Subject: Eight-channel hand pipette, 20 to 200 µL

Hello,

Our laboratory customers fill 96-well plates by hand, one well at a time, and get tired and make mistakes. We want a manual air-cushion pipette that fills a row of eight wells at one stroke. We expect to sell 10,000 a year. It is a premium instrument: accuracy and service life come before price, though price still counts.

It must take standard 200 µL tips at 9 mm pitch. These fit a cone 4.75 mm across at its end, widening 0.07 mm in diameter per mm over 10 mm. They seat 7 mm deep and have a 6.4 mm collar. All eight must go on with one straight press of at most 65 N and come off again at one push of the thumb.

The volume is adjustable from 20 to 200 µL, readable to 0.5 µL, and must not shift by accident. Error may be 3% at 20 µL and 1% at 200 µL. Service staff must be able to recalibrate it with a stock hand tool, without opening the housing.

The thumb should need no more than 15 N to dispense, 35 N to expel the last drop, with a clear step between, and 40 N to eject tips. It should survive 100 N on either thumb control and 50 N on one cone.

Left- and right-handed people will use it, with the plate at any angle. Keep it under 290 mm long at any setting and 300 g. The part over the plate may be 95 mm wide and 30 mm thick. That part must come off by hand for cleaning, leaving no loose pieces in the handle.

The whole pipette is autoclaved at 121 °C for 20 minutes and wiped with 70% ethanol.

We assemble in house. Our suppliers cover machining, sheet and wire work, casting, plastics, rubber, printing and finishing.

Regards

---

**What the brief comes down to**

Accuracy at the small end is the hardest demand: 3% of 20 µL is 0.6 µL. Everything between thumb and tip must also bear 121 °C. The largest loads are 100 N from the thumb and 50 N on an end cone, 31.5 mm off the axis, which gives 1,575 N mm on the neck.

**1. Eight pistons, not one.** A single large piston feeding eight tips is simpler, but the tips would share one air space, and one leaking tip would upset the rest. Each channel gets its own piston and cylinder, and one crossbar drives them all.

**2. A 4 mm piston.** It sweeps 12.57 µL per mm, so 200 µL takes 15.9 mm and the 0.6 µL allowance is 0.048 mm. A 3 mm piston would need 28.3 mm, too long for a thumb. A 5 mm piston would cut the allowance to 0.031 mm. The pistons are ground stainless 316. They reach 29 mm below their heads: at the highest setting the end is still 1.9 mm past the seal's lip, and at full blow-out it stays clear of the cylinder's end.

**3. Lip seals to save the return stroke.** The return spring gives about 7.6 N at the highest setting (0.18 N/mm × 42.4 mm). Squeezed O-rings on eight pistons could take 4 to 12 N by estimate, and the plunger might stick. A 50 Shore EPDM lip, 0.3 mm tight on the piston and greased, should drag about 1.4 N for all eight. That estimate is still to be tested.

**4. Two stops felt by the thumb.** The plunger foot meets a lower stop held up by a preloaded spring. At the first stop the thumb feels 10.6 N of return spring plus 1.4 N of drag, 12 N. The second spring then adds 12 N (1.33 N/mm × 9.1 mm), which is the step. Another 3 mm expels 38 µL of air and ends at 28.5 N. Stop and spring are kept in the handle by a snapped-in ring, so they stay when the manifold comes off.

**5. Volume by screw and counter.** A scale along the screw would have 0.08 mm per µL, which nobody can read. An M7 screw with 0.8 mm lead gives 10 µL a turn, so a units ring on the thumbwheel reads directly. Its 50 ticks are 0.2 µL each, and two small pinions carry to the digit rings. The wheel shows on both sides of the handle for either hand. A sliding ring meshes with its 50 ribs to lock it. The wheel turns the screw through a brass sleeve with a broached hexagon: 0.03 mm of play across the flats lets the screw turn 0.7°, or 0.02 µL. A socket moulded in the wheel would save about 4 g and some cost, but its draft would leave up to 11°, or 0.3 µL.

**6. Calibration inside the volume screw.** The plunger's upper stop is a hollow M6 × 0.5 screw in the volume screw's head. With the button pulled off, a stock 5 mm tubular box spanner turns it, 6.3 µL a turn, and the counter stays still.

**7. A level crossbar.** One brass bush, 20 mm long, runs on a 3 mm ground shaft. It is reamed in place to suit that shaft, with at most 0.01 mm of play. From one side of the play to the other, the end pistons tip by 2 × 0.01/20 × 31.5 = 0.03 mm, or 0.4 µL. A plain 3.03 mm bore would allow 0.094 mm, or 1.2 µL, twice the allowance at 20 µL. A bush only as long as the crossbar is high, 10.5 mm, would allow 0.06 mm even when reamed, which is still too much.

**8. Cones that give.** Rigid cones would leave some tips loose in an uneven rack. Each cone retreats 1.5 mm against its own spring, 5.4 to 7.0 N, or 43 to 56 N for all eight. It then meets a shelf that rests on ribs in the shells.

**9. Tips ejected in pairs.** At an estimated 18 N a pair, freeing all eight at once would take about 80 N with the springs. The stripper bar's bosses are therefore stepped by 0.4 to 0.5 mm, the longest in the middle. Each pair then needs about 25 N. A full ring under the handle pushes the stripper's yoke, so ejection works at any swivel angle.

**10. A neck that turns but doesn't rock.** An M18 × 1 nut clamps the neck tube's flange on the frame. It bears at 13.8 mm diameter or less, well inside the thread, so the flange slips before the nut turns.

**11. Materials for the autoclave.** Housings are glass-filled PP, which is light and bears the heat and the ethanol. The frame and neck tube set the stops and carry the clamp, so they are glass-filled PPS. Crossbar, shelf and lower stop are PEI. Wheel, counter rings and cylinders are PVDF, the carry pinions PEEK. The volume and calibration threads pair stainless with nickel-plated brass.

**How the pieces are made**

- Housings, frame, wheel, rings, buttons and cylinders: injection moulded. 10,000 a year pays for the tools. They need draft, even walls, and side slides for windows and grooves. The counter's figures are engraved after moulding, then inked with the ticks.
- Cylinders: the cone is formed in a one-piece bush and the seal's gland on a core pin, so no parting line crosses a sealing face.
- Crossbar and shelf: moulded with pilot holes, then drilled and reamed for the guides.
- Lip seals: rubber moulded, parted in the flange, away from lip and plug.
- Screws, nut, drive cap, sleeve, bush, posts and rods: turned. The hexagons in cap and sleeve are broached, and the volume screw's is milled to fit; the shafts are ground.
- Pistons and pushrod: cold-headed; the pistons are then ground.
- Piston clips: stamped from 0.6 mm spring steel. Springs: coiled from stainless wire.
- Bought: O-rings, M1.6 screws and nuts, tapping screws, M3 insert, retaining ring, axle pin.

**Order of assembly**

1. Set the volume nut in the frame, stack the counter and window, and screw the frame into the body.
2. Add lock ring, thumbwheel with its brass sleeve, volume screw with its calibration screw, drive cap and top bush.
3. Push the plunger up from below. Fit the ejector rod, its spring, button and collar.
4. Add the lower stop and its spring, and snap in the ring that keeps them there.
5. Press the guide bush into the crossbar and ream it to suit its shaft. Clip the pistons to the crossbar. Pass the neck tube through its nut and screw the pushrod through the return spring into the crossbar.
6. Fit shafts, cylinders, seals and springs to the shelf. Join it to the crossbar and close the neck halves.
7. Close the shells, hook in the ejector arm, snap on the stripper bar, and screw the manifold to the handle.
8. Leak test, calibrate, and snap on the button.

**Check against the brief**

- Tips and pitch: met; cones to the given taper at 9 mm.
- Tip loading, 65 N: just under 58 N, of which 56 N from the springs and 1.4 N from seal drag. An even seal on all eight is to be tested.
- Range: met; the dial runs from 17.5 to 205 µL.
- Reading: met; 0.2 µL a tick, with figures engraved on all three counter rings.
- No accidental shift: met to within 0.08 µL, less than half a tick. The locked wheel keeps about 2.1° of play in the lock ring's ribs and key. With the screw's 0.7° in its sleeve, the button can turn the screw by 2.8° at most.
- Accuracy: to be tested by weighing. At 20 µL the crossbar's tilt could use up 0.4 of the 0.6 µL on the end channels, if it changes within the stroke. The pistons sweep 0.5% more than the dial says, and calibration only shifts the zero. Set true at 20 µL, that leaves about 1 µL, or 0.5%, at 200 µL.
- Recalibration: met, with a stock spanner and the housing closed.
- Dispensing, 15 N: 12 N worked. Blow-out, 35 N: 28.5 N worked, with a 12 N step. Both rest on the seal drag, to be tested.
- Ejection, 40 N: about 25 N estimated, to be tested.
- 100 N on the plunger: the frame's two screws carry 50 N each over 5.15 mm of full thread, about 1.8 MPa before the prying from their 13.5 mm offset, which is still to be worked out, and the rod's thinnest section sees 27 MPa. If the lens didn't pass the load straight to the rod's end, the knob would bear on two shoulders of 1.9 mm² in all, at about 53 MPa, which is too much for PP. As drawn, the lens meets rod and knob together, so tolerances decide: the knob's post and shoulders must be set back to let the lens reach the rod first. The whole path, and the ejector's, are to be tested.
- 50 N on a cone: about 14 MPa in its flange; shelf and shells to be tested. The neck and its finger-tight clamp have yet to be calculated for the 1,575 N mm.
- Either hand, any angle: met; the controls are alike from both sides, and the manifold turns through 360°.
- Length: met, 257 mm at the highest setting. Manifold: met, 86 mm wide and 26 mm thick.
- Mass: estimated at 255 g, to be weighed.
- Removal by hand: to be tested; the ejector's ring leaves at most 6 mm of the nut's height open to the fingers. Nothing is left loose in the handle.
- Autoclave and ethanol: materials chosen for both; calibration and the inked figures after cycles to be tested. So are the polycarbonate window and lens, which repeated steam weakens; if they craze, they must be moulded in PPSU.
- Service life: not shown. We need your figure for strokes and autoclave cycles, then a fatigue sum for the springs and a wear test of seals and threads.
- Price: not costed.

Weak spots I accept:

- Each guide bush is reamed to its own shaft, so the two must be kept and replaced as a pair.
- Dry seals could double the drag, so the grease matters.
- The nut must be no more than finger-tight to swivel the manifold, and slackened before autoclaving.
- With the cones pushed in, the longest stripper bosses clear the tips by only 0.5 mm.

design.py (build123d, millimetres) builds the pieces and their assembly, and ends with product, the parts list, where each made piece names the folder of its shop programs. Its other words: bodies: what moves as one, the first standing still; joins: how the copies of a body hold; joints: a tree, each at 0 in the pose drawn; stops: copies that meet at the end of a range; couples: gears, screws, belts and cables; followers: pushed along until they touch; springs: their two ends; order: each copy with the way it comes from, and how far; show: about six seconds of the product at work; stands: false if it is held, hung or bolted down; pushed: stays until it is moved on; yearly: how many are made in a year; spec: the ratings, loads, sizes and flows of such a product. Part 1 of 2:

FILE: design.py
"""Manual 8-channel pipettor, 20 to 200 uL, set to 100 uL and locked.

Stations run along the axis from the top of the handle toward the cones. Housings are drawn along x, round pieces along z.
"""
import math

from build123d import *

CHANNELS, PITCH = 8, 9  # pitch 9 of a 96-well plate
ROW = [(k - (CHANNELS - 1) / 2) * PITCH for k in range(CHANNELS)]
DRAFT = 0.7
PLAY, TIGHT, TIGHT_METAL = 0.2, 0.08, 0.02  # on the diameter: moulded running fits, press fits in plastics and in metal

# Travels: a 4 mm piston on a 0.8 mm lead gives 10 uL a turn
PISTON_D, LEAD = 4, 0.8
STROKE, BLOW_OUT = 8, 3
SCREW_UP, SCREW_DOWN = 8.4, 6.6  # to 205 and 17.5 uL
LOCK_TRAVEL, STRIP_TRAVEL, STRIP_GAP, CONE_TRAVEL = 2.5, 7.5, 0.5, 1.5

# Body. Grip: station, front, back, half thickness. Head and hook: reach, top, underside, half width, dish. Pad: station, crest, half width
GRIP = [(3, 15, 24.3, 11.3), (6, 13.2, 24.3, 11.5), (10, 12.4, 24.4, 11.7), (16, 12.2, 24.5, 11.8), (26, 12.2, 24.6, 11.9), (40, 12.3, 24.5, 11.9),
        (58, 12.3, 24.1, 11.8), (78, 12.2, 23.6, 11.6), (99, 12, 23.2, 11.6)]
HEAD = [(-12, 2, 8.6, 11, 0), (-6, 0.9, 8.6, 11.8, 0), (0, 0, 8, 12.2, 0.2), (6, -0.8, 6.4, 12.1, 0.8), (12, -1.6, 3.6, 11.8, 1.7), (17, -1.9, 1.8, 11.6, 2.2),
        (22, -1.3, 2.2, 11.5, 2.2), (27, 0.4, 4.2, 11.4, 2), (31, 2.8, 6.9, 10.7, 1.6), (34, 5.5, 9.4, 8.6, 1), (35.6, 7.6, 10.6, 5.8, 0.4), (36.4, 9.3, 10.3, 2.5, 0)]
PAD_Y, PAD = 6.5, [(30.5, 11.6, 2.5), (32, 12.8, 5.6), (36, 13.3, 8.2), (44, 13.6, 9.4), (53, 13.7, 9.7), (63, 13.6, 9.2), (70, 13.3, 7.8), (74.5, 12.8, 5.2), (76, 11.6, 2.5)]
SCOOP = [(2, 14), (6.7, 14), (11, 6.9), (33.3, 6.9), (37.4, 14), (37.4, 15), (2, 15)]  # station, height of the thumb scoop's floor
BODY_END, SHOULDER, FLAT = 97.5, 18.4, -10.4
BULKHEAD, BULKHEAD_UNDER, BORE_D, ROOM_D, ROOM_BACK, ROOM_SLOPE = 35.7, 38.7, 19.8, 19.1, 21, 0.0095
KEY_W, KEY_R = 1.8, 10.7
SIGHT, SIGHT_L, SIGHT_W, BEVEL = 50, 16, 5.2, 3.6
GRIP_RIBS = [(82.2, 8.9), (86.2, 8.2), (90.2, 7), (94.2, 5)]  # station, how far round it runs
BADGE = [(55.3, -8.6), (57, -6.9), (63, -3.5), (73.3, 1.7), (81.8, 3.6), (87.9, 1.7), (90.2, -5.5), (90.3, -12.3), (87.9, -15.2), (78.3, -15.4), (66.4, -13.4), (57, -10.6)]
SWOOSH = [(31, -26), (37, -19.3), (46, -12), (56.3, -5.6), (66.5, 0), (81.7, 5.2), (89, 3), (91.7, -5.5), (91.9, -17), (91.9, -26)]
RELIEF = 0.35
FRAME_SCREWS, FRAME_SCREW_SEAT = [(-13.5, 3.6), (-13.5, -3.6)], BULKHEAD + 1.5
SELF_TAP_D, SELF_TAP_L, PILOT_D = 1.7, 8, 1.45

# Thumbwheel, lock ring, top bush
WHEEL_D, WHEEL_RIBS, RIB_DEPTH, WHEEL_TOP, DRUM_TOP, DRUM_END = 17.5, 50, 0.55, 4.5, 7.6, 24.9
HUB_D, JOURNAL_D, SLEEVE_D, SLIT_W, END_FLOAT = 14.2, 12.4, 9.4, 2, 0.3
FRICTION_RING, FRICTION_AT, FRICTION_GROOVE, LOCK_BORE, LOCK_RIDGE = (13, 1), 30.4, 1.3, 14.8, 14.5
LOCK_TOP, LOCK_L, LOCK_D, BEAD_D, BEAD_L = 20.2, 13, 19.3, 19.8, 2.7
BUSH_TOP, BUSH_SEAT, BUSH_D, BUSH_BORE = 1.2, 3.2, 21, 16
BARB_AT, BARB_H, LEG_W = 9.3, 0.6, 4
MOUTH_D = BORE_D + 0.02 * (BULKHEAD - BUSH_SEAT)

# Counter
RING_D, RING_PITCH, RING_TOP, TICKS = 15.4, 5.6, 40.4, 50
DRIVER_L, DISC_L, GEAR_L, RING_GAP = 0.9, 0.8, 0.85, 0.15
MODULE, RING_TEETH, PINION_TEETH, DISC_D = 0.65, 20, 8, 14.15  # the locking disc covers the tips of the carry teeth
PINION_Y = -MODULE * (RING_TEETH + PINION_TEETH) / 2 - 0.05  # its long teeth just clear the disc
UNITS_TOP, COUNTER_FLOOR = RING_TOP + 2 * RING_PITCH, 58.3
UNITS_L, UNITS_SEAT, SLEEVE_END, PINION_L, PINION_LEAD = 6.2, 2.9, COUNTER_FLOOR - 2 * END_FLOAT, (1.5, 2.5), 0.9
AXLE_D, AXLE_L, AXLE_TOP = 1.5, 20, 37.5
POCKET_D, FRAME_D, PANE_ANGLE, LUG_Y = 15.8, 18.8, 26, -14.2
# Figures 0 to 9 in straight strokes. Stroke: middle across and up, width, height
STROKES = [(0, 1, 1.7, 0.4), (0.65, 0.5, 0.4, 1.4), (0.65, -0.5, 0.4, 1.4), (0, -1, 1.7, 0.4), (-0.65, -0.5, 0.4, 1.4), (-0.65, 0.5, 0.4, 1.4), (0, 0, 1.7, 0.4)]
FIGURES, FIGURE_DEPTH = ("012345", "12", "01346", "01236", "1256", "02356", "023456", "012", "0123456", "012356"), 0.3

# Volume screw and plunger
SCREW_D, SCREW_BORE, SCREW_AF, SCREW_HEAD, SOCKET_FLOOR = 7, 4.3, 8, 12, 38.5
SOCKET_TOP, SOCKET_D, SOCKET_AF = 17, 10.4, SCREW_AF + 0.03  # a brass sleeve in the thumbwheel, broached without draft
SCREW_TOP = SOCKET_FLOOR - SCREW_DOWN - SCREW_HEAD
NUT_TOP, NUT_L, NUT_D = COUNTER_FLOOR + 1.5, 7, 10
CAP_TOP, CAP_L, CAP_D, CAP_TAPPED, CAP_DRILLED = NUT_TOP + NUT_L + SCREW_UP, 7.2, 9, 4.4, 5.2
SPIGOT_D, SPIGOT_PITCH, SPIGOT_L, SPIGOT_RELIEF = 6, 0.5, 3.6, (5.3, 1.3)  # M6 x 0.5: a key in its hexagon tightens the cap, with thread-locker
SCREW_L, SCREW_THREAD = CAP_TOP - SCREW_TOP, NUT_L + SCREW_UP + SCREW_DOWN + 1
TRIM_D, TRIM_PITCH, TRIM_L, TRIM_TOP, TRIM_BORE = 6, 0.5, 13, SCREW_TOP - 2.5, 3.1
TRIM_RING, TRIM_GROOVE, TRIM_HEAD = (4.5, 1), (4.6, 5.9), (5, 3)  # hexagon for a 5 mm tubular box spanner, slid over the rod
TRIM_SEAT, TRIM_TAPPED, TRIM_DRILLED = (6.2, 4), 12, 13.3
ROD_D, ROD_AF, CAP_AF, ROD_TOP, PIN_D = 3, 3.5, 3.56, -22, 2.5
FLATS_AF, FLATS_L, CATCH_GROOVE, CATCH_D = 1.8, 8.5, (0.9, 2.2), 2.3  # two flats drive the knob, a groove keeps it on
FOOT_TOP, FOOT_L, FOOT_D = 83, 4, 9.6
STOP_TOP, STOP_D, STOP_FLANGE, GUIDE_D, GUIDE_L = FOOT_TOP + FOOT_L + STROKE, 12.8, 1.6, 9.6, 3
STOP_BORE, STOP_MOUTH = 7.2, 8.2

# Push button
KNOB_D, KNOB_TOP, KNOB_RIM, DOME_H, LENS_D = 23, -18.8, 2, 5.3, 8.5
KNOB_ROOM, KNOB_FLOOR, SNAP_H, POST_D, POST_SLIT, LENS_T, LENS_FLANGE = 20, 2.2, 0.4, 5.3, 2.4, 2.1, (9.6, 0.9)

# Ejector. Collar: station, front, back, half thickness
EJECTOR_Y, STEM_Y, STEM_D, BUTTON_FACE, BUTTON_TIP, BUTTON_HALF = -16.2, -16.7, 10.6, -10.7, -26.8, 9.8
BUTTON_TOP, BUTTON_RIM = (1.6, 15), (7.6, 9)  # station at the body, slant
EJECTOR_TRAVEL = STRIP_TRAVEL + STRIP_GAP
EJECTOR_D, EJECTOR_TOP, EJECTOR_END, EJECTOR_SEAT, LUG_END, ROD_GUIDE, STOP_RING = 4, 6, 100, 15, 60, 4.3, (3.2, 7, 0.6)
STOP_GROOVE = (LUG_END - EJECTOR_TOP - 0.05, LUG_END - EJECTOR_TOP + STOP_RING[2])  # DIN 6799
COLLAR_TOP, COLLAR_END, COLLAR_D, COLLAR_BORE = 84, 114.2, 30.4, 22.2
COLLAR = [(COLLAR_TOP, 8, 19.4, 7.5), (96, 9, 19.5, 8), (102, 11.8, 18.9, 11), (107, 13.6, 17.6, 13.6), (COLLAR_END, COLLAR_D / 2, COLLAR_D / 2, COLLAR_D / 2)]
COLLAR_EDGE = [(106.6, 16), (106, 7), (105, -1.5), (102.8, -8.2), (100, -11.5)]
AXIS_Z = COLLAR_D / 2

# Coupling and neck
COUPLING_TOP, COUPLING_END, COUPLING_D, FACETS = 100.4, 113.6, 21.5, 24
FRAME_END, COUPLING_THREAD, COUPLING_PITCH = 108.5, 18, 1  # M18 x 1
FRAME_SHOULDER = COUPLING_TOP - 0.3  # the nut stays clear of it, and clamps the neck tube's flange
SEAT_TOP, SEAT_L, SEAT_D, SEAT_GAP, SEAT_BARB, SEAT_CATCH = 106, 2.4, 13.15, 3.2, (0.55, 2.6), 1.1
TUBE_D, TUBE_FLOOR, TUBE_END, TUBE_FLANGE, TUBE_GROOVE, TUBE_SQUARE = 11, 132, 134, (16.4, 2.7), (122, 124.5), 9.2
SWIVEL_SEAT, SWIVEL_LAND = FRAME_END + TUBE_FLANGE[1] + 0.3, 13.8  # a land well inside the thread, so that swivelling can't turn the nut
NECK_TOP, NECK_D, NECK_SEAT, NECK_END, PLINTH_W, WAIST_W = 113.8, 20.5, 135.7, 139.2, 20.8, 9
NECK_SCREWS, NECK_SCREW_Z, NECK_GRIP, NECK_SLIT = (117.5, 129), 7.7, 2.1, 0.3
SMALL_D, SMALL_L, SMALL_PITCH, SMALL_HOLE, NUT_AF, NUT_H = 1.6, 6, 0.35, 1.8, 3.2, 1.3  # M1.6 screws and nuts

# Manifold
SHELL_TOP, SHELL_END, SHELL_T, SHELL_R, WALL, CROWN = 132.2, 199.8, 22.4, 9, 1.6, (800, 35)
SHELL_SIDE = [(SHELL_TOP - 1, 42.9), (168, 42.1), (SHELL_END, 38.7)]  # station, half width
SHELL_SCREW_AT, SHELL_SCREWS = 137, [(-39.5, 6.3), (-15.7, 8.6), (15.7, 8.6), (39.5, 6.3)]  # across, height of the head's seat
SKIRT_END, PEG_AT, PEG_Y, PEG_D, SPACER_D, SPACER_L = 211.2, 190, 37.9, 2, 3, 10
POST_HOLES = SPACER_D - TIGHT_METAL, SPACER_D + PLAY  # the knurled posts are set hot in the rear shell and slip into the front one
BAR_W, BAR_END, BAR_WALL, BOSS_D, BOSS_ENDS = 77.4, 213.6, 1.5, 8, (215.5, 215.1, 214.6, 214.1)
STRIP_HOLE = 6.1  # under the collar of tip 200; the longest bosses end 2 above it, and 0.5 when the cones have retreated
ARM_TOP, ARM_END, ARM_W, ARM_T, ARM_Z, YOKE_W, YOKE_L = COLLAR_END + STRIP_GAP, 201, 22.4, 3, SHELL_T / 2 + PLAY, 29.6, 4.2
FORK_AT, FORK_L, FORK_W, HOOK_W, HOOK_Z = 147, 3, 6, 9, SHELL_T / 2 - WALL - PLAY
TONGUE_W, TONGUE_T, TONGUE_ROOT, WEB_W, PRONG_W, CATCH_L = 20, 2.1, (1, 0.4), 2, 1.2, 7.5
KEYHOLE = 6.5  # without the bar, the arm goes in this far up, above the free end of its spring
CONE_END, CONE_D, CONE_TAPER, CONE_L = 224.5, 4.75, 0.07, 10  # tip cone 200

# Inside the manifold
PUSHROD_TOP, PUSHROD_D, PUSHROD_HEAD, PUSHROD_SLOT = FOOT_TOP + FOOT_L, 4, (6.2, 1.8), (0.8, 0.7)
STUD_D, STUD_PITCH, STUD_L, STUD_RELIEF, INSERT_D, INSERT_L, INSERT_HOLE = 3, 0.5, 5.5, (2.2, 1.25), 4, 5.7, 6.7  # M3 stud with a DIN 76-B relief, in a heat-set insert
CROSSBAR_TOP, CROSSBAR_H, CROSSBAR_W, CROSSBAR_Z = NECK_END + 0.5 + SCREW_UP, 10.5, 71.8, (-8.4, 4.3)
CROSSBAR_END, PUSHROD_L = CROSSBAR_TOP + CROSSBAR_H, CROSSBAR_TOP - PUSHROD_TOP
CROSSBAR_RIM = CROSSBAR_TOP + 0.6  # its walls end short of its bosses, and clear the shells' screw bosses at the top of the stroke
SHAFT_D, SHAFT_Z, SHAFT_TOP, SHAFT_L, BUSH_HOLE, GUIDE_BUSH = 3, 6.1, 136, 50, 4.5, (4.52, 20, 3.01)  # the bush is reamed in place to suit its shaft
PISTON_HEAD, PISTON_L, BUFFER, BUFFER_D, BUFFER_L = (5.8, 1.3), 29, (PISTON_D, 1), 6.5, 0.85  # an O-ring under each head keeps it on the crossbar
PISTON_TOP = CROSSBAR_END - BUFFER_L - PISTON_HEAD[1]
CLIP_T, CLIP_SCREW_Z, CLIP_EYE, CLIP_HOLE, CLIP_R = 0.6, -6.2, 4.5, 2, 1
CLIP_OUTLINE = [(-16.9, 3.7), (-16.9, -3.3), (-13, -8.2), (13, -8.2), (16.9, -3.3), (16.9, 3.7)]
CLIPS, CLIP_SCREWS = (-2 * PITCH, 2 * PITCH), (-PITCH, PITCH)
FLOOR, FLANGE_T, SHELF_TOP, SHELF_T, SHELF_W, RIB_T = SHELL_END - WALL, 1.5, 180, 2, 78.4, 1.4
CYLINDER_TOP, CYLINDER_D, GLAND_D, GLAND_L, CYLINDER_WAIST = 174, 7, 5.6, 3, 212
SEAL_FLANGE, SEAL_PINCH, SEAL_PLUG, LIP_D, LIP_T, LIP_END = 1, 0.15, GLAND_D + 0.2, PISTON_D - 0.3, 0.7, 2.4
RETAINER_D, RETAINER_END, LOOP_GAP, BARB_W, BARB_DEPTH, BARB_CATCH = 8.6, SHELF_TOP - CYLINDER_TOP - 0.3, 4.6, 3, 0.35, 4.4

# Springs: wire, outer diameter, active coils, free length, from station, to station
SPRINGS = {
    "Return spring": (0.6, 6, 40, 94, PUSHROD_TOP + PUSHROD_HEAD[1], TUBE_FLOOR),
    "Blow-out spring": (0.9, 12.2, 3, 18.5, STOP_TOP + STOP_FLANGE, SEAT_TOP),
    "Ejector spring": (0.55, 5.7, 13, 26, EJECTOR_SEAT, BULKHEAD),
    "Stripper spring": (0.5, 4.4, 26, 36, FORK_AT + FORK_L, SHELF_TOP),
    "Counter spring": (0.6, 11, 2, 6.3, UNITS_TOP + UNITS_SEAT, COUNTER_FLOOR),
    "Cone spring": (0.7, 8.6, 4, 19.8, SHELF_TOP + SHELF_T, FLOOR - FLANGE_T),
}
CUT, COMMON = Mode.SUBTRACT, Mode.INTERSECT
LOW = (Align.CENTER, Align.CENTER, Align.MIN)


def spin(outline, mode=Mode.ADD, zero=0):
    """Revolves a closed outline of (station, diameter) corners about z."""
    return revolve(Face(Wire.make_polygon([(d / 2, 0, s - zero) for s, d in outline])), Axis.Z, mode=mode)


def spin_x(outline, mode=Mode.ADD, y=0, z=0):
    """The same about an axis along x."""
    return revolve(Face(Wire.make_polygon([(s, y - d * 0.3, z + d * 0.4) for s, d in outline])), Axis((0, y, z), (1, 0, 0)), mode=mode)


def solid(*corners):
    """Closes a run of corners on the axis."""
    return [(corners[0][0], 0), *corners, (corners[-1][0], 0)]


def across(station):
    return Plane.YZ.offset(station)


def level(z):
    return Plane.XY.offset(z)


def slab(plane, u, v, depth, taper=DRAFT, r=0, mode=Mode.ADD):
    """Extrudes the rectangle of ranges u and v from a plane, with draft."""
    face = Pos(sum(u) / 2, sum(v) / 2) * Face.make_rect(abs(u[1] - u[0]), abs(v[1] - v[0]))
    face = plane * (face.fillet_2d(r, face.vertices()) if r else face)
    return extrude(face if depth > 0 else -face, abs(depth), taper=taper, mode=mode)


def both(size):
    return -size / 2, size / 2


def oval(plane, front, back, half, n=2, long_back=1, dish=0):
    """A closed section: front and back along the plane's x, half along its y; n says how full it is. Both sides lean in from the parting."""
    points = []
    for angle in [15 * k for k in range(6)] + [90 + 15 * k / long_back for k in range(6 * long_back + 1)]:
        c, s = math.cos(math.radians(angle)), math.sin(math.radians(angle))
        r = (abs(c) ** n + s ** n) ** (-1 / n)
        reach = front if c > 0 else back
        points.append((r * c * (reach - min(0.025 * half, reach / 3) * r * s) + dish * (1 - (r * s) ** 2), r * s * half))
    step = half * math.radians(15)
    ways = [(-0.025 * step, step), (-0.025 * step, -step / long_back)]
    return plane * Wire([Edge.make_spline([(u, side * v) for u, v in points], [(u, side * v) for u, v in ways], parameters=list(range(len(points))), scale=False) for side in (1, -1)])


def even(rows, count=24):
    """Rows at even steps, on curves that pass through the given ones without overshooting."""
    steps = [math.dist(a, b) for a, b in zip(rows, rows[1:])]
    rates = [[(v - u) / h for u, v in zip(a, b)] for a, b, h in zip(rows, rows[1:], steps)]
    slopes = [rates[0], *([2 * p * q / (p + q) if p * q > 0 else 0 for p, q in zip(a, b)] for a, b in zip(rates, rates[1:])), rates[-1]]
    for i in range(count):
        s, k = i * sum(steps) / (count - 1), 0
        while k < len(steps) - 1 and s > steps[k]:
            s, k = s - steps[k], k + 1
        t, h = s / steps[k], steps[k]
        yield [a + t * t * (3 - 2 * t) * (b - a) + t * (1 - t) * h * ((1 - t) * p - t * q) for a, b, p, q in zip(rows[k], rows[k + 1], slopes[k], slopes[k + 1])]


def polar(r, degrees):
    return r * math.cos(math.radians(degrees)), r * math.sin(math.radians(degrees))


# Handle

def grip(grow=0):
    return Solid.make_loft([oval(across(x), front + grow, back + grow, half + grow, long_back=2) for x, front, back, half in even(GRIP)])


def upper_room():
    """Wheel bore, keyway and ejector pocket, and the holes through the bulkhead."""
    with BuildPart() as room:
        journal = JOURNAL_D + PLAY
        spin_x(solid((-15, BUSH_D + 0.6), (BUSH_SEAT, BUSH_D + PLAY), (BUSH_SEAT, MOUTH_D), (BULKHEAD, BORE_D), (BULKHEAD, journal), (BULKHEAD_UNDER, journal)))
        floor, reach = across(BULKHEAD), -BULKHEAD - 15
        slab(floor, (0, KEY_R + 0.1), both(KEY_W + PLAY), reach, -0.55)
        slab(across(BUSH_SEAT), (0, KEY_R + 1.9), both(KEY_W + 0.9), -BUSH_SEAT - 15, -0.55)
        slab(floor, (STEM_Y, 0), both(7.2), reach, -0.55)
        with BuildSketch(Plane((BULKHEAD, STEM_Y, 0), (0, 1, 0), (-1, 0, 0))):
            Circle((STEM_D + PLAY) / 2)
            Rectangle(BUTTON_FACE - STEM_Y, STEM_D + PLAY, align=(Align.MIN, Align.CENTER))
        extrude(amount=-reach, taper=-0.55)
        spin_x(solid((BULKHEAD, ROD_GUIDE), (BULKHEAD_UNDER, ROD_GUIDE)), y=EJECTOR_Y)
        for y, z in FRAME_SCREWS:
            spin_x(solid((BULKHEAD, 3.4), (FRAME_SCREW_SEAT, 3.4), (FRAME_SCREW_SEAT, 2), (BULKHEAD_UNDER, 2)), y=y, z=z)
    return room.part


def lower_room():
    """Room for the frame and the ejector collar under the bulkhead."""
    end = BODY_END + 15
    grow = ROOM_SLOPE * (end - BULKHEAD_UNDER)
    with BuildPart() as room:
        for x, g in ((BULKHEAD_UNDER, 0), (end, grow)):
            with BuildSketch(across(x)):
                with BuildLine():
                    Polyline((-11, 7.8 + g), (-8.7, 5.6 + g), (-5, 5.6 + g), (-5, -5.6 - g), (-8.7, -5.6 - g), (-11, -7.8 - g))
                    Spline((-11, 7.8 + g), (-17.5 - 0.7 * g, 4.9 + 0.8 * g), (-ROOM_BACK - g, 0), (-17.5 - 0.7 * g, -4.9 - 0.8 * g), (-11, -7.8 - g))
                make_face()
        loft(ruled=True)
        spin_x(solid((BULKHEAD_UNDER, ROOM_D), (end, ROOM_D + 2 * grow)))
        spin_x(solid((AXLE_TOP - 0.3, AXLE_D + 0.1), (BULKHEAD_UNDER, AXLE_D + 0.1)), y=PINION_Y)
    return room.part


def sight():
    """The counter window's bevelled opening, less its pointer."""
    with BuildPart() as opening:
        for y, grow in ((8, 0), (10.6, 0.05), (15, BEVEL)):
            with BuildSketch(Plane.XZ.offset(-y)), Locations((SIGHT, 0)):
                RectangleRounded(SIGHT_L + 2 * grow, SIGHT_W + 2 * grow, 0.6 + 0.7 * grow)
        loft(ruled=True)
        with BuildSketch(Plane.XZ.offset(-7)), Locations((SIGHT + SIGHT_L / 2, 0)):
            Polygon((-1, -0.15), (1, -0.7), (1, 0.7), (-1, 0.15), align=None)
        extrude(amount=-3.8, mode=CUT)
    return opening.part


def end_cuts():
    """The notch for the ejector button, and the slanted lower end."""
    with BuildPart() as cuts:
        with BuildSketch() as outlines:
            Polygon((-15, FLAT + 0.35), (-15, -27), (SHOULDER + 1.2, -27), (SHOULDER, FLAT), align=None)
            fillet(outlines.vertices().sort_by(Axis.Y)[-2], 1.5)
            Polygon((BODY_END, 16), (BODY_END, -10), (BODY_END - 2.8, -27), (BODY_END + 15, -27), (BODY_END + 15, 16), align=None)
        extrude(amount=14, both=True)
    return cuts.solids().sort_by(Axis.X)


def make_body():
    with BuildPart() as panel:
        with BuildSketch():
            with BuildLine():
                Spline(*SWOOSH)
                Line(SWOOSH[-1], SWOOSH[0])
            make_face()
        extrude(amount=15, both=True)
        add(grip(-RELIEF), mode=CUT)
    with BuildPart() as badge_line:
        outer = Edge.make_spline(BADGE, periodic=True)
        inner = Edge.make_spline([outer @ (k / 60) + (outer % (k / 60)).rotate(Axis.Z, -90) * 0.5 for k in range(60)], periodic=True)
        with BuildSketch():
            add(Face(Wire([outer]), [Wire([inner])]))
        extrude(amount=15, both=True)
        add(grip(-2 * RELIEF), mode=CUT)
    with BuildPart() as ribs:
        with BuildSketch(), Locations(*[(x, y + 5) for x, y in GRIP_RIBS]):
            SlotOverall(10, 1.4, rotation=90)
        extrude(amount=15, both=True)
        add(grip(RELIEF), mode=COMMON)
    rooms = [*end_cuts(), upper_room(), lower_room(), sight()]
    with BuildPart() as body:
        add(grip())
        for relief in (panel, badge_line):
            add(relief.part, mode=CUT)
        add(ribs.part)
        add(Solid.make_loft([oval(across(x).shift_origin((x, PAD_Y, 0)), crest - PAD_Y, 6, half) for x, crest, half in even(PAD)]))
        with BuildSketch(Plane.XZ) as scoops:
            Polygon(*SCOOP[::-1], align=None)
            fillet(scoops.vertices().group_by(Axis.Y)[0], 5)
            mirror(about=Plane.XZ)
        extrude(amount=30, both=True, mode=CUT)
        add(Solid.make_loft([oval(Plane(((top + under) / 2, y, 0), (1, 0, 0), (0, -1, 0)), (under - top) / 2, (under - top) / 2, half, 4, dish=dish)
                             for y, top, under, half, dish in even(HEAD)]))
        with BuildSketch(Plane((0.8, 3, 0), (-0.16, 1, 0), (1, 0.16, 0))):  # raised rim round the bore
            Ellipse(11, 10.4)
        extrude(amount=2.6)
        for room in rooms:
            add(room, mode=CUT)
    return body.part


def pane(inner, outer, top, end, less=0):
    """A sector of the frame's wall that faces the window; it widens toward the top."""
    with BuildPart() as sector:
        for x in (top, end):
            angle = PANE_ANGLE - less + 0.08 * (COUNTER_FLOOR - x)
            with BuildSketch(across(x)):
                Polygon((0, 0), polar(15, -angle), polar(15, angle), align=None)
        loft(ruled=True)
        spin_x([(top - 1, inner), (top - 1, outer), (end + 1, outer), (end + 1, inner)], COMMON)
    return sector.part


def make_frame():
    slot, top = pane(10, 24, BULKHEAD_UNDER - 1, COUNTER_FLOOR), BULKHEAD_UNDER
    seat = [(x, ROOM_D + 2 * ROOM_SLOPE * (x - top) - 0.02) for x in (STOP_TOP - 0.5, BODY_END + 0.1)]  # a cone that the screws draw into the body's mouth
    with BuildPart() as frame:
        spin_x(solid((top, FRAME_D), (NUT_TOP, FRAME_D), (NUT_TOP + 2, 14.5), (STOP_TOP - 3, 14.5), *seat, (BODY_END + 0.15, 21),
                     (FRAME_SHOULDER, 21), (FRAME_SHOULDER, COUPLING_THREAD), (FRAME_END, COUPLING_THREAD)))
        spin_x(solid((top, 11.4), (top + SELF_TAP_L, 11.4), (top + SELF_TAP_L + 2, 4)), y=LUG_Y)
        spin_x(solid((top, 9.2), (NUT_TOP - 2, 9.2), (NUT_TOP - 0.5, 4)), y=PINION_Y)
        spin_x(solid((top, 7.2), (LUG_END - 0.5, 7.2), (LUG_END, 6.2)), y=EJECTOR_Y)
        spin_x(solid((top, POCKET_D + 0.4), (COUNTER_FLOOR, POCKET_D), (COUNTER_FLOOR, SCREW_D + 0.6), (NUT_TOP, SCREW_D + 0.6), (NUT_TOP, NUT_D - TIGHT), (NUT_TOP + NUT_L, NUT_D - TIGHT),
                     (NUT_TOP + NUT_L, NUT_D + 0.2), (STOP_TOP, NUT_D + 0.8), (STOP_TOP, STOP_D + PLAY), (FRAME_END, STOP_D + 0.5)), CUT)
        floor = UNITS_TOP + DRIVER_L + DISC_L + 2 * END_FLOAT
        spin_x(solid((top, 7.1), (floor, 6.8), (floor, AXLE_D + 0.1), (AXLE_TOP + AXLE_L, AXLE_D + 0.1)), CUT, PINION_Y)
        spin_x(solid((top, ROD_GUIDE + 0.4), (LUG_END, ROD_GUIDE)), CUT, EJECTOR_Y)
        for y, z in FRAME_SCREWS:
            spin_x(solid((top, PILOT_D), (FRAME_SCREW_SEAT + SELF_TAP_L + 0.8, PILOT_D)), CUT, y, z)
        add(slot, mode=CUT)
        for way in (1, -1):  # windows for the spring seat's barbs
            slab(level(way * (STOP_D / 2 - 0.3)), (SEAT_TOP - 0.3, SEAT_TOP + SEAT_CATCH), both(SEAT_BARB[1] + 0.4), way * 3, 0, mode=CUT)
    return frame.part


def make_window():
    return pane(POCKET_D + 0.4, FRAME_D, BULKHEAD_UNDER + PLAY, COUNTER_FLOOR, 0.7)


def make_top_bush():
    end, barb = DRUM_TOP, BORE_D + 0.4
    with BuildPart() as bush:
        spin([(BUSH_TOP, BUSH_BORE + 0.8), (BUSH_TOP, BUSH_D - 0.8), (BUSH_TOP + 0.4, BUSH_D), (BUSH_SEAT, BUSH_D), (BUSH_SEAT, barb), (BARB_AT, barb), (BARB_AT, barb + 2 * BARB_H),
              (BARB_AT + 0.2, barb + 2 * BARB_H), (BARB_AT + 1.3, barb - 0.3), (BARB_AT + 1.3, WHEEL_D + 1), (end, WHEEL_D + 1), (end, BUSH_BORE + 0.1), (BUSH_SEAT, BUSH_BORE), (BUSH_TOP + 0.4, BUSH_BORE + 0.05)], zero=BUSH_TOP)
        with BuildSketch(level(end - BUSH_TOP)):  # two barbed tongues remain
            Circle(12)
            Rectangle(30, LEG_W, mode=CUT)
        extrude(amount=5, mode=CUT)
        with BuildSketch(level(BUSH_SEAT - BUSH_TOP)):
            Rectangle(30, LEG_W + 2)
            Rectangle(30, LEG_W, mode=CUT)
            Rectangle(WHEEL_D + 0.6, LEG_W + 1)
        extrude(amount=8, mode=CUT)
        with BuildSketch(), PolarLocations(BUSH_BORE / 2, 4, 45):
            Rectangle(2.2, 2)
        extrude(amount=BUSH_SEAT - BUSH_TOP, mode=CUT)
    return bush.part


def ribbed(d, depth=RIB_DEPTH, crest=0.15):
    """The outline of the thumbwheel's ribs, one to each tick of the counter."""
    step = 360 / WHEEL_RIBS
    return Face(Wire.make_polygon([polar(d / 2 - depth * low, (k + part) * step) for k in range(WHEEL_RIBS) for part, low in ((-crest, 0), (crest, 0), (0.42, 1), (0.58, 1))]))


def make_thumbwheel():
    end, hub, bore, gland = SLEEVE_END, BULKHEAD - END_FLOAT, SCREW_D + 0.3, [FRICTION_AT + x for x in both(FRICTION_GROOVE)]
    with BuildPart() as wheel:
        spin(solid((WHEEL_TOP, BUSH_BORE - PLAY), (DRUM_END, BUSH_BORE - PLAY), (DRUM_END, HUB_D), (gland[0], HUB_D), (gland[0], FRICTION_RING[0]), (gland[1], FRICTION_RING[0]), (gland[1], HUB_D),
                   (hub, HUB_D), (hub, JOURNAL_D), (RING_TOP, JOURNAL_D), (RING_TOP, SLEEVE_D), (end - 0.3, SLEEVE_D), (end, SLEEVE_D - 0.4)), zero=WHEEL_TOP)
        extrude(-(level(DRUM_END - WHEEL_TOP) * ribbed(WHEEL_D)), DRUM_END - DRUM_TOP, taper=0.55)
        spin(solid((WHEEL_TOP, 13.4), (SOCKET_TOP - 1, 13), (SOCKET_TOP, SOCKET_D - 0.02), (SOCKET_FLOOR, SOCKET_D - TIGHT),  # grips the socket sleeve
                   (SOCKET_FLOOR, bore), (end, bore + 0.36)), CUT, WHEEL_TOP)
        slab(level(UNITS_TOP + 1 - WHEEL_TOP), both(12), both(SLIT_W), 8, 0, mode=CUT)
    return wheel.part


def make_lock_ring():
    step, ridge = DRUM_END - LOCK_TOP, FRICTION_AT - LOCK_TOP - LOCK_TRAVEL / 2
    flank = [(0.65, LOCK_RIDGE + 0.06), (LOCK_TRAVEL / 2, LOCK_BORE), (LOCK_TRAVEL / 2 + 0.3, LOCK_BORE + 0.08)]  # the friction ring runs down it into either position
    with BuildPart() as ring:
        with BuildSketch(Plane.XZ):
            with BuildLine():
                ThreePointArc((LOCK_D / 2, 0), (BEAD_D / 2, BEAD_L / 2), (LOCK_D / 2, BEAD_L))
                Polyline((LOCK_D / 2, BEAD_L), (LOCK_D / 2, LOCK_L - 0.4), (LOCK_D / 2 - 0.4, LOCK_L), (0, LOCK_L), (0, 0), (LOCK_D / 2, 0))
            make_face()
            with Locations(*[(LOCK_D / 2 + 0.5, z) for z in (5.2, 7.5)]):
                Circle(0.8, mode=CUT)
        revolve(axis=Axis.Z)
        slab(level(BEAD_L), both(KEY_W), (LOCK_D / 2 - 0.6, KEY_R), LOCK_L - BEAD_L - 0.5, 0)
        spin(solid((0, WHEEL_D + 0.3), (BEAD_L, WHEEL_D + 0.25), (BEAD_L, LOCK_BORE + 0.14), (step, LOCK_BORE + 0.14), *[(ridge - x, d) for x, d in flank[::-1]], (ridge, LOCK_RIDGE),
                   *[(ridge + x, d) for x, d in flank], (LOCK_L - 0.3, LOCK_BORE + 0.13), (LOCK_L, LOCK_BORE + 0.6)), CUT)
        teeth = level(BEAD_L + 0.9) * ribbed(WHEEL_D + PLAY)  # pointed ends find the wheel's grooves
        loft([level(BEAD_L) * ribbed(WHEEL_D + PLAY, 0.05, 0.38), teeth], ruled=True, mode=CUT)
        extrude(teeth, step - BEAD_L - 0.9, mode=CUT)
    return ring.part


def tooth(teeth):
    """One involute tooth along x, 20 degrees, slightly short, with backlash."""
    pitch, pressure = MODULE * teeth / 2, math.radians(20)
    base, tip, root = pitch * math.cos(pressure), pitch + 0.85 * MODULE, pitch - 1.4 * MODULE
    half = lambda r: math.degrees((math.pi * MODULE / 2 - 0.08) / (2 * pitch) + math.tan(pressure) - pressure - math.tan(a := math.acos(base / r)) + a)
    flanks = [[polar(r, side * half(r)) for r in (base, (base + tip) / 2, tip)] for side in (-1, 1)]
    feet = [polar(root, side * half(base)) for side in (-1, 1)]
    return Face(Wire([Edge.make_line(feet[0], flanks[0][0]), Edge.make_three_point_arc(*flanks[0]), Edge.make_line(flanks[0][2], flanks[1][2]),
                      Edge.make_three_point_arc(*flanks[1][::-1]), Edge.make_line(flanks[1][0], feet[1]), Edge.make_line(feet[1], feet[0])]))


def counter_ring(length):
    """Hub, locking disc and drum, with the two carry teeth just past the pinion."""
    step, root, drum = 360 / RING_TEETH, MODULE * (RING_TEETH - 2.5), DRIVER_L + DISC_L
    notch = -90 - step
    with BuildPart() as ring:
        with BuildSketch(level(DRIVER_L)):
            Circle(DISC_D / 2)
            Polygon((0, 0), polar(9, notch - step / 2), polar(9, notch + step / 2), align=None, mode=CUT)
        extrude(amount=DISC_L)
        with BuildSketch():
            Circle(root / 2)
            with PolarLocations(0, 2, notch - step / 2, 2 * step):
                add(tooth(RING_TEETH))
        extrude(amount=drum)
        spin(solid((drum, RING_D), (length, RING_D - 0.1)))
        for k, figure in enumerate(FIGURES):  # upright with the handle; the next one comes round as the volume rises
            x, y = polar(RING_D / 2 - FIGURE_DEPTH, 90 + 36 * k)
            with BuildSketch(Plane((x, y, drum + 1.35), (y, -x, 0), (x, y, 0))):
                for u, v, wide, high in [STROKES[int(stroke)] for stroke in figure]:
                    with Locations((u, v)):
                        Rectangle(wide, high)
            extrude(amount=1, mode=CUT)
    return ring.part


def make_digit_ring():
    drum_end, length = RING_PITCH - RING_GAP - GEAR_L, RING_PITCH
    drum = counter_ring(drum_end)
    with BuildPart() as ring:
        add(drum)
        with BuildSketch(level(drum_end)):
            Circle(MODULE * (RING_TEETH - 2.5) / 2)
            with PolarLocations(0, RING_TEETH, 180 / RING_TEETH):
                add(tooth(RING_TEETH))
        extrude(amount=GEAR_L)
        spin(solid((drum_end, SLEEVE_D + 1.7), (length, SLEEVE_D + 1.7)))  # thrust collar
        spin(solid((0, SLEEVE_D + PLAY + 0.05), (DRIVER_L + DISC_L, SLEEVE_D + PLAY), (length, SLEEVE_D + PLAY + 0.08)), CUT)
    return ring.part


def make_units_ring():
    drum = counter_ring(UNITS_L)
    with BuildPart() as ring:
        add(drum)
        spin(solid((0, SLEEVE_D + 0.15), (UNITS_SEAT, SLEEVE_D + 0.15), (UNITS_SEAT, 11.4), (UNITS_L, 11.5)), CUT)  # spring pocket
        with BuildSketch(level(DRIVER_L + DISC_L)), PolarLocations(SLEEVE_D / 2, 2):  # keys
            Rectangle(1.6, SLIT_W - 0.15)
        extrude(amount=UNITS_SEAT - DRIVER_L - DISC_L)
        for count, tick in ((TICKS, 1.3), (10, 1.8)):
            with BuildSketch(level(UNITS_L)), PolarLocations(RING_D / 2, count, 90):
                Rectangle(0.5, 0.35)
            extrude(amount=-tick, mode=CUT)
    return ring.part


def make_carry_pinion():
    with BuildPart() as pinion:
        for count, start, length in zip((PINION_TEETH, PINION_TEETH // 2), (0, 45), PINION_L):
            with BuildSketch():
                Circle(MODULE * (PINION_TEETH - 2.5) / 2)
                with PolarLocations(0, count, start):
                    add(tooth(PINION_TEETH))
                Circle((AXLE_D + 0.1) / 2, mode=CUT)
            extrude(amount=length)
    return pinion.part


# Volume screw and plunger

def groove(stations, d):
    spin([(stations[0], d), (stations[0], 2 * d), (stations[1], 2 * d), (stations[1], d)], CUT)


def hexagon(af, length, mode=Mode.ADD, z=0):
    extrude(level(z) * Face(Wire.make_polygon([polar(af / math.sqrt(3), 60 * k) for k in range(6)])), length, mode=mode)


SCREW_OUTLINE = [(0, SCREW_AF - 0.2), (0.5, SCREW_AF + 1.4), (SCREW_HEAD, SCREW_AF + 1.4), (SCREW_HEAD, SCREW_D), (SCREW_L - 0.3, SCREW_D), (SCREW_L, SCREW_D - 0.6),
                 (SCREW_L, SPIGOT_D), (SCREW_L + SPIGOT_L - 0.3, SPIGOT_D), (SCREW_L + SPIGOT_L, SPIGOT_D - 0.6)]


def make_volume_screw():
    core = TRIM_D - TRIM_PITCH
    with BuildPart() as screw:
        hexagon(SCREW_AF, SCREW_L + SPIGOT_L)
        spin(solid(*SCREW_OUTLINE), COMMON)
        groove((SCREW_L, SCREW_L + SPIGOT_RELIEF[1]), SPIGOT_RELIEF[0])
        spin(solid((0, TRIM_SEAT[0]), (TRIM_SEAT[1], TRIM_SEAT[0]), (TRIM_SEAT[1], TRIM_D), (TRIM_TAPPED, TRIM_D), (TRIM_TAPPED, core), (TRIM_DRILLED, core),
                   (TRIM_DRILLED + 0.2, SCREW_BORE), (SCREW_L + SPIGOT_L, SCREW_BORE)), CUT)
    return screw.part


def chamfered(d, length, c=0.2):
    return [(0, d - 2 * c), (c, d), (length - c, d), (length, d - 2 * c)]


def bushing(d, length, bore, c=0.2):
    with BuildPart() as bush:
        spin([(0, bore), *chamfered(d, length, c), (length, bore)])
    return bush.part


def make_volume_nut():
    return bushing(NUT_D, NUT_L, SCREW_D, 0.4)


def make_socket_sleeve():
    length = SOCKET_FLOOR - SOCKET_TOP
    blank = bushing(SOCKET_D, length, SCREW_AF)
    with BuildPart() as sleeve:
        add(blank)
        hexagon(SOCKET_AF, length, CUT)
        spin(solid((0, SCREW_AF + 1.5), (0.7, SCREW_AF)), CUT)  # leads the screw's head in
    return sleeve.part


def make_drive_cap():
    blank = bushing(CAP_D, CAP_L, ROD_AF)
    with BuildPart() as cap:
        add(blank)
        spin(solid((0, SPIGOT_D), (CAP_TAPPED, SPIGOT_D), (CAP_TAPPED, SPIGOT_D - SPIGOT_PITCH), (CAP_DRILLED, SPIGOT_D - SPIGOT_PITCH)), CUT)
        hexagon(CAP_AF, CAP_L, CUT)
    return cap.part


def make_calibration_screw():
    blank = bushing(TRIM_D, TRIM_L, TRIM_BORE, 0.3)
    with BuildPart() as screw:
        add(blank)
        groove(TRIM_GROOVE, TRIM_RING[0])
        with BuildSketch():
            Circle(TRIM_D)
            RegularPolygon(TRIM_HEAD[0] / 2, 6, major_radius=False, mode=CUT)
        extrude(amount=TRIM_HEAD[1], mode=CUT)
    return screw.part


ROD_SHOULDER, ROD_FOOT = TRIM_TOP + TRIM_L - ROD_TOP, FOOT_TOP - ROD_TOP
ROD_OUTLINE = [(0, ROD_D - 0.6), (0.3, ROD_D), (ROD_SHOULDER, ROD_D), (ROD_SHOULDER, ROD_AF + 1), (ROD_FOOT, ROD_AF + 1),
               (ROD_FOOT, PIN_D + TIGHT_METAL), (ROD_FOOT + FOOT_L - 0.5, PIN_D + TIGHT_METAL), (ROD_FOOT + FOOT_L - 0.2, PIN_D - 0.3)]


def make_plunger_rod():
    with BuildPart() as rod:
        hexagon(ROD_AF, ROD_FOOT + FOOT_L)
        spin(solid(*ROD_OUTLINE), COMMON)
        groove(CATCH_GROOVE, CATCH_D)
        with BuildSketch():
            Circle(ROD_D)
            Rectangle(FLATS_AF, 2 * ROD_D, mode=CUT)
        extrude(amount=FLATS_L, mode=CUT)
    return rod.part


def make_plunger_foot():
    return bushing(FOOT_D, FOOT_L, PIN_D)


def make_lower_stop():
    length = FRAME_END - GUIDE_L - BLOW_OUT - STOP_TOP
    with BuildPart() as stop:
        spin([(STOP_FLANGE / 2, STOP_BORE), (0, STOP_MOUTH), (0, STOP_D), (STOP_FLANGE, STOP_D), (STOP_FLANGE, GUIDE_D + 0.3), (length, GUIDE_D), (length, STOP_BORE + 0.15)])
    return stop.part


def make_spring_seat():
    """An open ring that snaps into the frame: it keeps the lower stop and its spring in the handle, and centres the neck tube."""
    r, (reach, width), bore = SEAT_D / 2, SEAT_BARB, GUIDE_D + 0.1
    with BuildPart() as seat:
        spin([(0, bore), (0, SEAT_D), (SEAT_L, SEAT_D), (SEAT_L, bore + 0.6), (SEAT_L - 0.5, bore)])
        with BuildSketch(Plane.XZ):
            Polygon((r - 0.5, 0), (r - 0.1, 0), (r + reach, SEAT_CATCH - 0.2), (r + reach, SEAT_CATCH), (r - 0.5, SEAT_CATCH), align=None)
            mirror(about=Plane.YZ)
        extrude(amount=width / 2, both=True)
        slab(Plane.XY, both(SEAT_GAP), (0, SEAT_D), SEAT_L, 0, mode=CUT)
    return seat.part


# Push button and ejector

def make_knob():
    hub, post, lip = ROD_TOP + FLATS_L - KNOB_TOP, ROD_TOP - KNOB_TOP, KNOB_ROOM - 2 * SNAP_H
    bead, bore, neck = post + CATCH_GROOVE[0], ROD_D + 0.05, CATCH_D + 0.1
    with BuildPart() as knob:
        spin([(post, bore + 0.05), (post, POST_D), (KNOB_FLOOR, POST_D + 0.15), (1.3, KNOB_ROOM), (0.6, KNOB_ROOM), (0.45, lip), (0, lip), (0, KNOB_D),
              (KNOB_RIM, KNOB_D), (2.7, KNOB_D - 3), (3.8, 11), (hub, 6.5), (hub, bore), (bead + 1.1, bore), (bead + 0.5, neck), (bead + 0.3, neck), (bead - 0.02, bore)])
        with BuildSketch(level(KNOB_FLOOR)):  # flats that turn the rod
            Circle(POST_D / 2)
            Rectangle(FLATS_AF + 0.05, POST_D + 1, mode=CUT)
        extrude(amount=hub - KNOB_FLOOR)
        slab(level(KNOB_FLOOR), both(POST_D + 0.3), both(POST_SLIT), post - KNOB_FLOOR, -0.55, mode=CUT)  # two fingers remain, which let go of the rod at about 30 N
    return knob.part


def make_button_cap():
    rim, lens, seat, bead = KNOB_D / 2 - 0.2, (LENS_D + PLAY) / 2, LENS_T - LENS_FLANGE[1] - DOME_H, KNOB_ROOM / 2 - 0.02
    with BuildPart() as cap:
        with BuildSketch(Plane.XZ):
            with BuildLine():
                ThreePointArc((rim, 0), (8.4, -3.2), (lens, -DOME_H))
                Polyline((lens, -DOME_H), (lens, seat), (LENS_FLANGE[0] / 2 + 0.1, seat))
                ThreePointArc((LENS_FLANGE[0] / 2 + 0.1, seat), (7, -2.6), (8.6, -0.7))
                Polyline((8.6, -0.7), (8.6, 1.2), (bead - SNAP_H, 1.2), (bead, 0.8), (bead, 0.6), (bead - SNAP_H, 0.45), (bead - SNAP_H, 0), (rim, 0))  # snap bead
            make_face()
        revolve(axis=Axis.Z)
    return cap.part


def make_lens():
    r, flange, step = LENS_D / 2, LENS_FLANGE[0] / 2, LENS_T - LENS_FLANGE[1]
    with BuildPart() as lens:
        with BuildSketch(Plane.XZ):
            with BuildLine():
                TangentArc((0, -0.4), (r, 0), tangent=(1, 0))
                Polyline((r, 0), (r, step), (flange, step), (flange, LENS_T), (0, LENS_T), (0, -0.4))
            make_face()
        revolve(axis=Axis.Z)
    return lens.part


def slanted(station, angle):
    """A plane across the ejector button that falls away from the body."""
    c, s = polar(1, angle)
    return Plane((station, BUTTON_FACE, 0), (-s, c, 0), (c, s, 0))


def make_ejector_button():
    reach, end = BUTTON_FACE - BUTTON_TIP, BULKHEAD - EJECTOR_TRAVEL
    with BuildPart() as hollow:
        for plane, less in ((slanted(BUTTON_TOP[0] + 2.2, BUTTON_TOP[1]), 2.2), (slanted(BUTTON_RIM[0] + 0.5, BUTTON_RIM[1]), 1.3)):
            with BuildSketch(plane):
                Ellipse(reach - less, BUTTON_HALF - less)
        loft(ruled=True)
        split(bisect_by=Plane((0, BUTTON_FACE - 1.8, 0), z_dir=(0.02, -1, 0)))
        spin_x(solid((0, STEM_D + 0.9), (end, STEM_D + 0.3)), CUT, STEM_Y)
    with BuildPart() as button:
        for plane, less in ((slanted(*BUTTON_TOP), 0.9), (slanted(*BUTTON_RIM), -0.2)):
            with BuildSketch(plane):
                Ellipse(reach - less, BUTTON_HALF - less)
        loft(ruled=True)
        fillet(button.faces().filter_by(GeomType.PLANE).sort_by(Axis.X)[0].edges(), 1)
        add(hollow.part, mode=CUT)
        spin_x(solid((BUTTON_RIM[0] - 2, STEM_D + 0.4), (end, STEM_D - 0.15)), y=STEM_Y)
        slab(across(BUTTON_TOP[0] + 1.6), (BUTTON_FACE - 2, BUTTON_FACE + 1), both(STEM_D + 0.2), SHOULDER - 1, 0.55)
        with BuildSketch():
            Polygon((0, BUTTON_FACE - 0.08), (BUTTON_RIM[0], BUTTON_FACE), (end + 1, BUTTON_FACE - 0.25), (end + 1, 10), (-10, 10), align=None)
        extrude(amount=15, both=True, mode=CUT)
        spin_x(solid((EJECTOR_TOP, EJECTOR_D - TIGHT), (EJECTOR_SEAT, EJECTOR_D - TIGHT), (EJECTOR_SEAT, 6.2), (end, 6.6)), CUT, EJECTOR_Y)  # grips the rod's knurl
    return button.part


def make_ejector_rod():
    with BuildPart() as rod:
        spin(solid(*chamfered(EJECTOR_D, EJECTOR_END - EJECTOR_TOP, 0.3)))
        groove(STOP_GROOVE, STOP_RING[0])
    return rod.part

def collar_top():
    """What is cut away above the collar's ring, beside its stem."""
    with BuildPart() as top:
        with BuildSketch():
            with BuildLine():
                Spline(*COLLAR_EDGE)
                Polyline(COLLAR_EDGE[-1], (COLLAR_TOP - 15, COLLAR_EDGE[-1][1] - 0.35), (COLLAR_TOP - 15, COLLAR_EDGE[0][1]), COLLAR_EDGE[0])
            make_face()
        extrude(amount=16, both=True)
    return top.part


def make_ejector_collar():
    top = collar_top()
    with BuildPart() as collar:
        add(Solid.make_loft([oval(across(x), front, back, half) for x, front, back, half in even(COLLAR, 14)]))
        add(top, mode=CUT)
        spin_x(solid((96, COLLAR_BORE), (107, COLLAR_BORE + 0.25), (COLLAR_END, COLLAR_D - 3.6)), CUT)
        spin_x(solid((COLLAR_TOP, EJECTOR_D + 0.3), (EJECTOR_END - 10, EJECTOR_D + 0.1), (EJECTOR_END - 9.5, EJECTOR_D - 0.02), (EJECTOR_END, EJECTOR_D - 0.02),
                     (EJECTOR_END, 2.4), (EJECTOR_END + 4.5, 2.3)), CUT, EJECTOR_Y)  # grips the rod's knurl
    return collar.part


# Coupling and neck

def make_coupling_nut():
    floor, room = SWIVEL_SEAT, TUBE_FLANGE[0] + PLAY
    with BuildPart() as nut:
        with BuildSketch():
            RegularPolygon(COUPLING_D / 2, FACETS, major_radius=False)
        extrude(amount=COUPLING_END - COUPLING_TOP, taper=DRAFT)
        spin(solid((COUPLING_TOP, COUPLING_THREAD), (FRAME_END + 0.5, COUPLING_THREAD), (FRAME_END + 0.5, room), (floor, room), (floor, TUBE_D + PLAY), (COUPLING_END, TUBE_D + PLAY)), CUT, COUPLING_TOP)
    return nut.part


def waist(plane, zero=0):
    """The square waist that keys the tube in the neck; the screws wedge the neck's rib between its slanted flanks."""
    (near, far), wide = TUBE_GROOVE, TUBE_D + 0.6
    squares = [(near - 0.1, wide), (near + 0.3, TUBE_SQUARE), (far - 0.3, TUBE_SQUARE), (far + 0.1, wide)]
    return Solid.make_loft([plane(x - zero) * Rot(0, 0, 45) * Wire.make_rect(size, size) for x, size in squares], ruled=True)


def make_neck_tube():
    top, under, bore = FRAME_END - GUIDE_L, FRAME_END + TUBE_FLANGE[1], PUSHROD_HEAD[0] + 0.5
    with BuildPart() as notches:
        spin(solid((TUBE_GROOVE[0] - 0.1, 2 * TUBE_D), (TUBE_GROOVE[1] + 0.1, 2 * TUBE_D)), zero=top)
        add(waist(level, top), mode=CUT)
    with BuildPart() as tube:
        spin([(top, bore + 0.55), (top, GUIDE_D - 0.5), (top + 0.4, GUIDE_D), (FRAME_END, GUIDE_D), (FRAME_END, TUBE_FLANGE[0]), (under, TUBE_FLANGE[0]), (SWIVEL_SEAT, SWIVEL_LAND),
              (SWIVEL_SEAT, TUBE_D), (TUBE_END, TUBE_D), (TUBE_END, PUSHROD_D + 0.5), (TUBE_FLOOR, PUSHROD_D + 0.5), (TUBE_FLOOR, bore)], zero=top)
        add(notches.part, mode=CUT)
    return tube.part


JOINT = Plane((0, 0, 0), (1, 0, 0), (0, 1, 0))  # the middle of the slit between the neck halves


def neck_room():
    inner, plinth = NECK_D - 4, SHELL_TOP + 0.1
    with BuildPart() as room:
        spin_x(solid((NECK_TOP - 1, TUBE_D), (NECK_TOP + 2, TUBE_D), (NECK_TOP + 2.1, inner), (TUBE_GROOVE[0] - 0.05, inner), (TUBE_GROOVE[0] + 0.05, TUBE_SQUARE - 1), (TUBE_GROOVE[1] - 0.05, TUBE_SQUARE - 1),
                     (TUBE_GROOVE[1] + 0.05, inner), (plinth - 0.1, inner), (plinth, TUBE_D), (TUBE_END, TUBE_D), (TUBE_END, PUSHROD_D + 0.9), (NECK_END + 1, PUSHROD_D + 0.9)))
        add(waist(across))
        for side in (1, -1):
            for span in ((NECK_TOP, NECK_SCREWS[0] + 2.7), (NECK_SCREWS[1] - 2.7, plinth + 1)):
                slab(JOINT, span, (side * (NECK_SCREW_Z - 2.8), side * NECK_D), 9, -DRAFT, mode=CUT)
            spin_x(solid((SHAFT_TOP - 0.5, SHAFT_D), (NECK_END + 1, SHAFT_D)), z=side * SHAFT_Z)  # grips the shaft, clear of its end
        for span in ((NECK_TOP - 1, NECK_SCREWS[0] + 3), (NECK_SCREWS[1] - 3, TUBE_END)):
            spin_x(solid(*[(x, TUBE_D) for x in span]))
    return room.part


def make_neck_half():
    plinth, room = SHELL_TOP + 0.1, neck_room()
    with BuildPart() as half:
        spin_x(solid((NECK_TOP - 0.1, TUBE_D - 1), (NECK_TOP + 0.1, NECK_D), (plinth + 1, NECK_D)))
        slab(JOINT, (plinth, NECK_SEAT), both(SHELL_T - 0.4), PLINTH_W / 2)
        slab(JOINT, (NECK_SEAT - 1, NECK_END - 1), both(SHELL_T - 4.4), WAIST_W / 2)
        slab(JOINT, (NECK_SEAT + WALL, NECK_END), both(SHELL_T - 4), PLINTH_W / 2)  # flange inside the shells
        split(bisect_by=JOINT.offset(NECK_SLIT / 2))
        add(room, mode=CUT)
        with BuildSketch(JOINT), Locations(*[(x, side * NECK_SCREW_Z) for x in NECK_SCREWS for side in (1, -1)]):
            Circle(SMALL_HOLE / 2)
        extrude(amount=NECK_GRIP, mode=CUT)
        with BuildSketch(JOINT.offset(NECK_GRIP)):
            with Locations(*[(x, -NECK_SCREW_Z) for x in NECK_SCREWS]):
                Circle(1.7)
            with Locations(*[(x, NECK_SCREW_Z) for x in NECK_SCREWS]):
                RegularPolygon(NUT_AF / 2, 6, major_radius=False)
        extrude(amount=9, taper=-DRAFT, mode=CUT)
        with BuildSketch(JOINT.offset(NECK_GRIP + NUT_H)), Locations(*[(x, NECK_SCREW_Z) for x in NECK_SCREWS]):
            Circle(NUT_AF / math.sqrt(3) + 0.05)
        extrude(amount=9, taper=-DRAFT, mode=CUT)
    return half.part
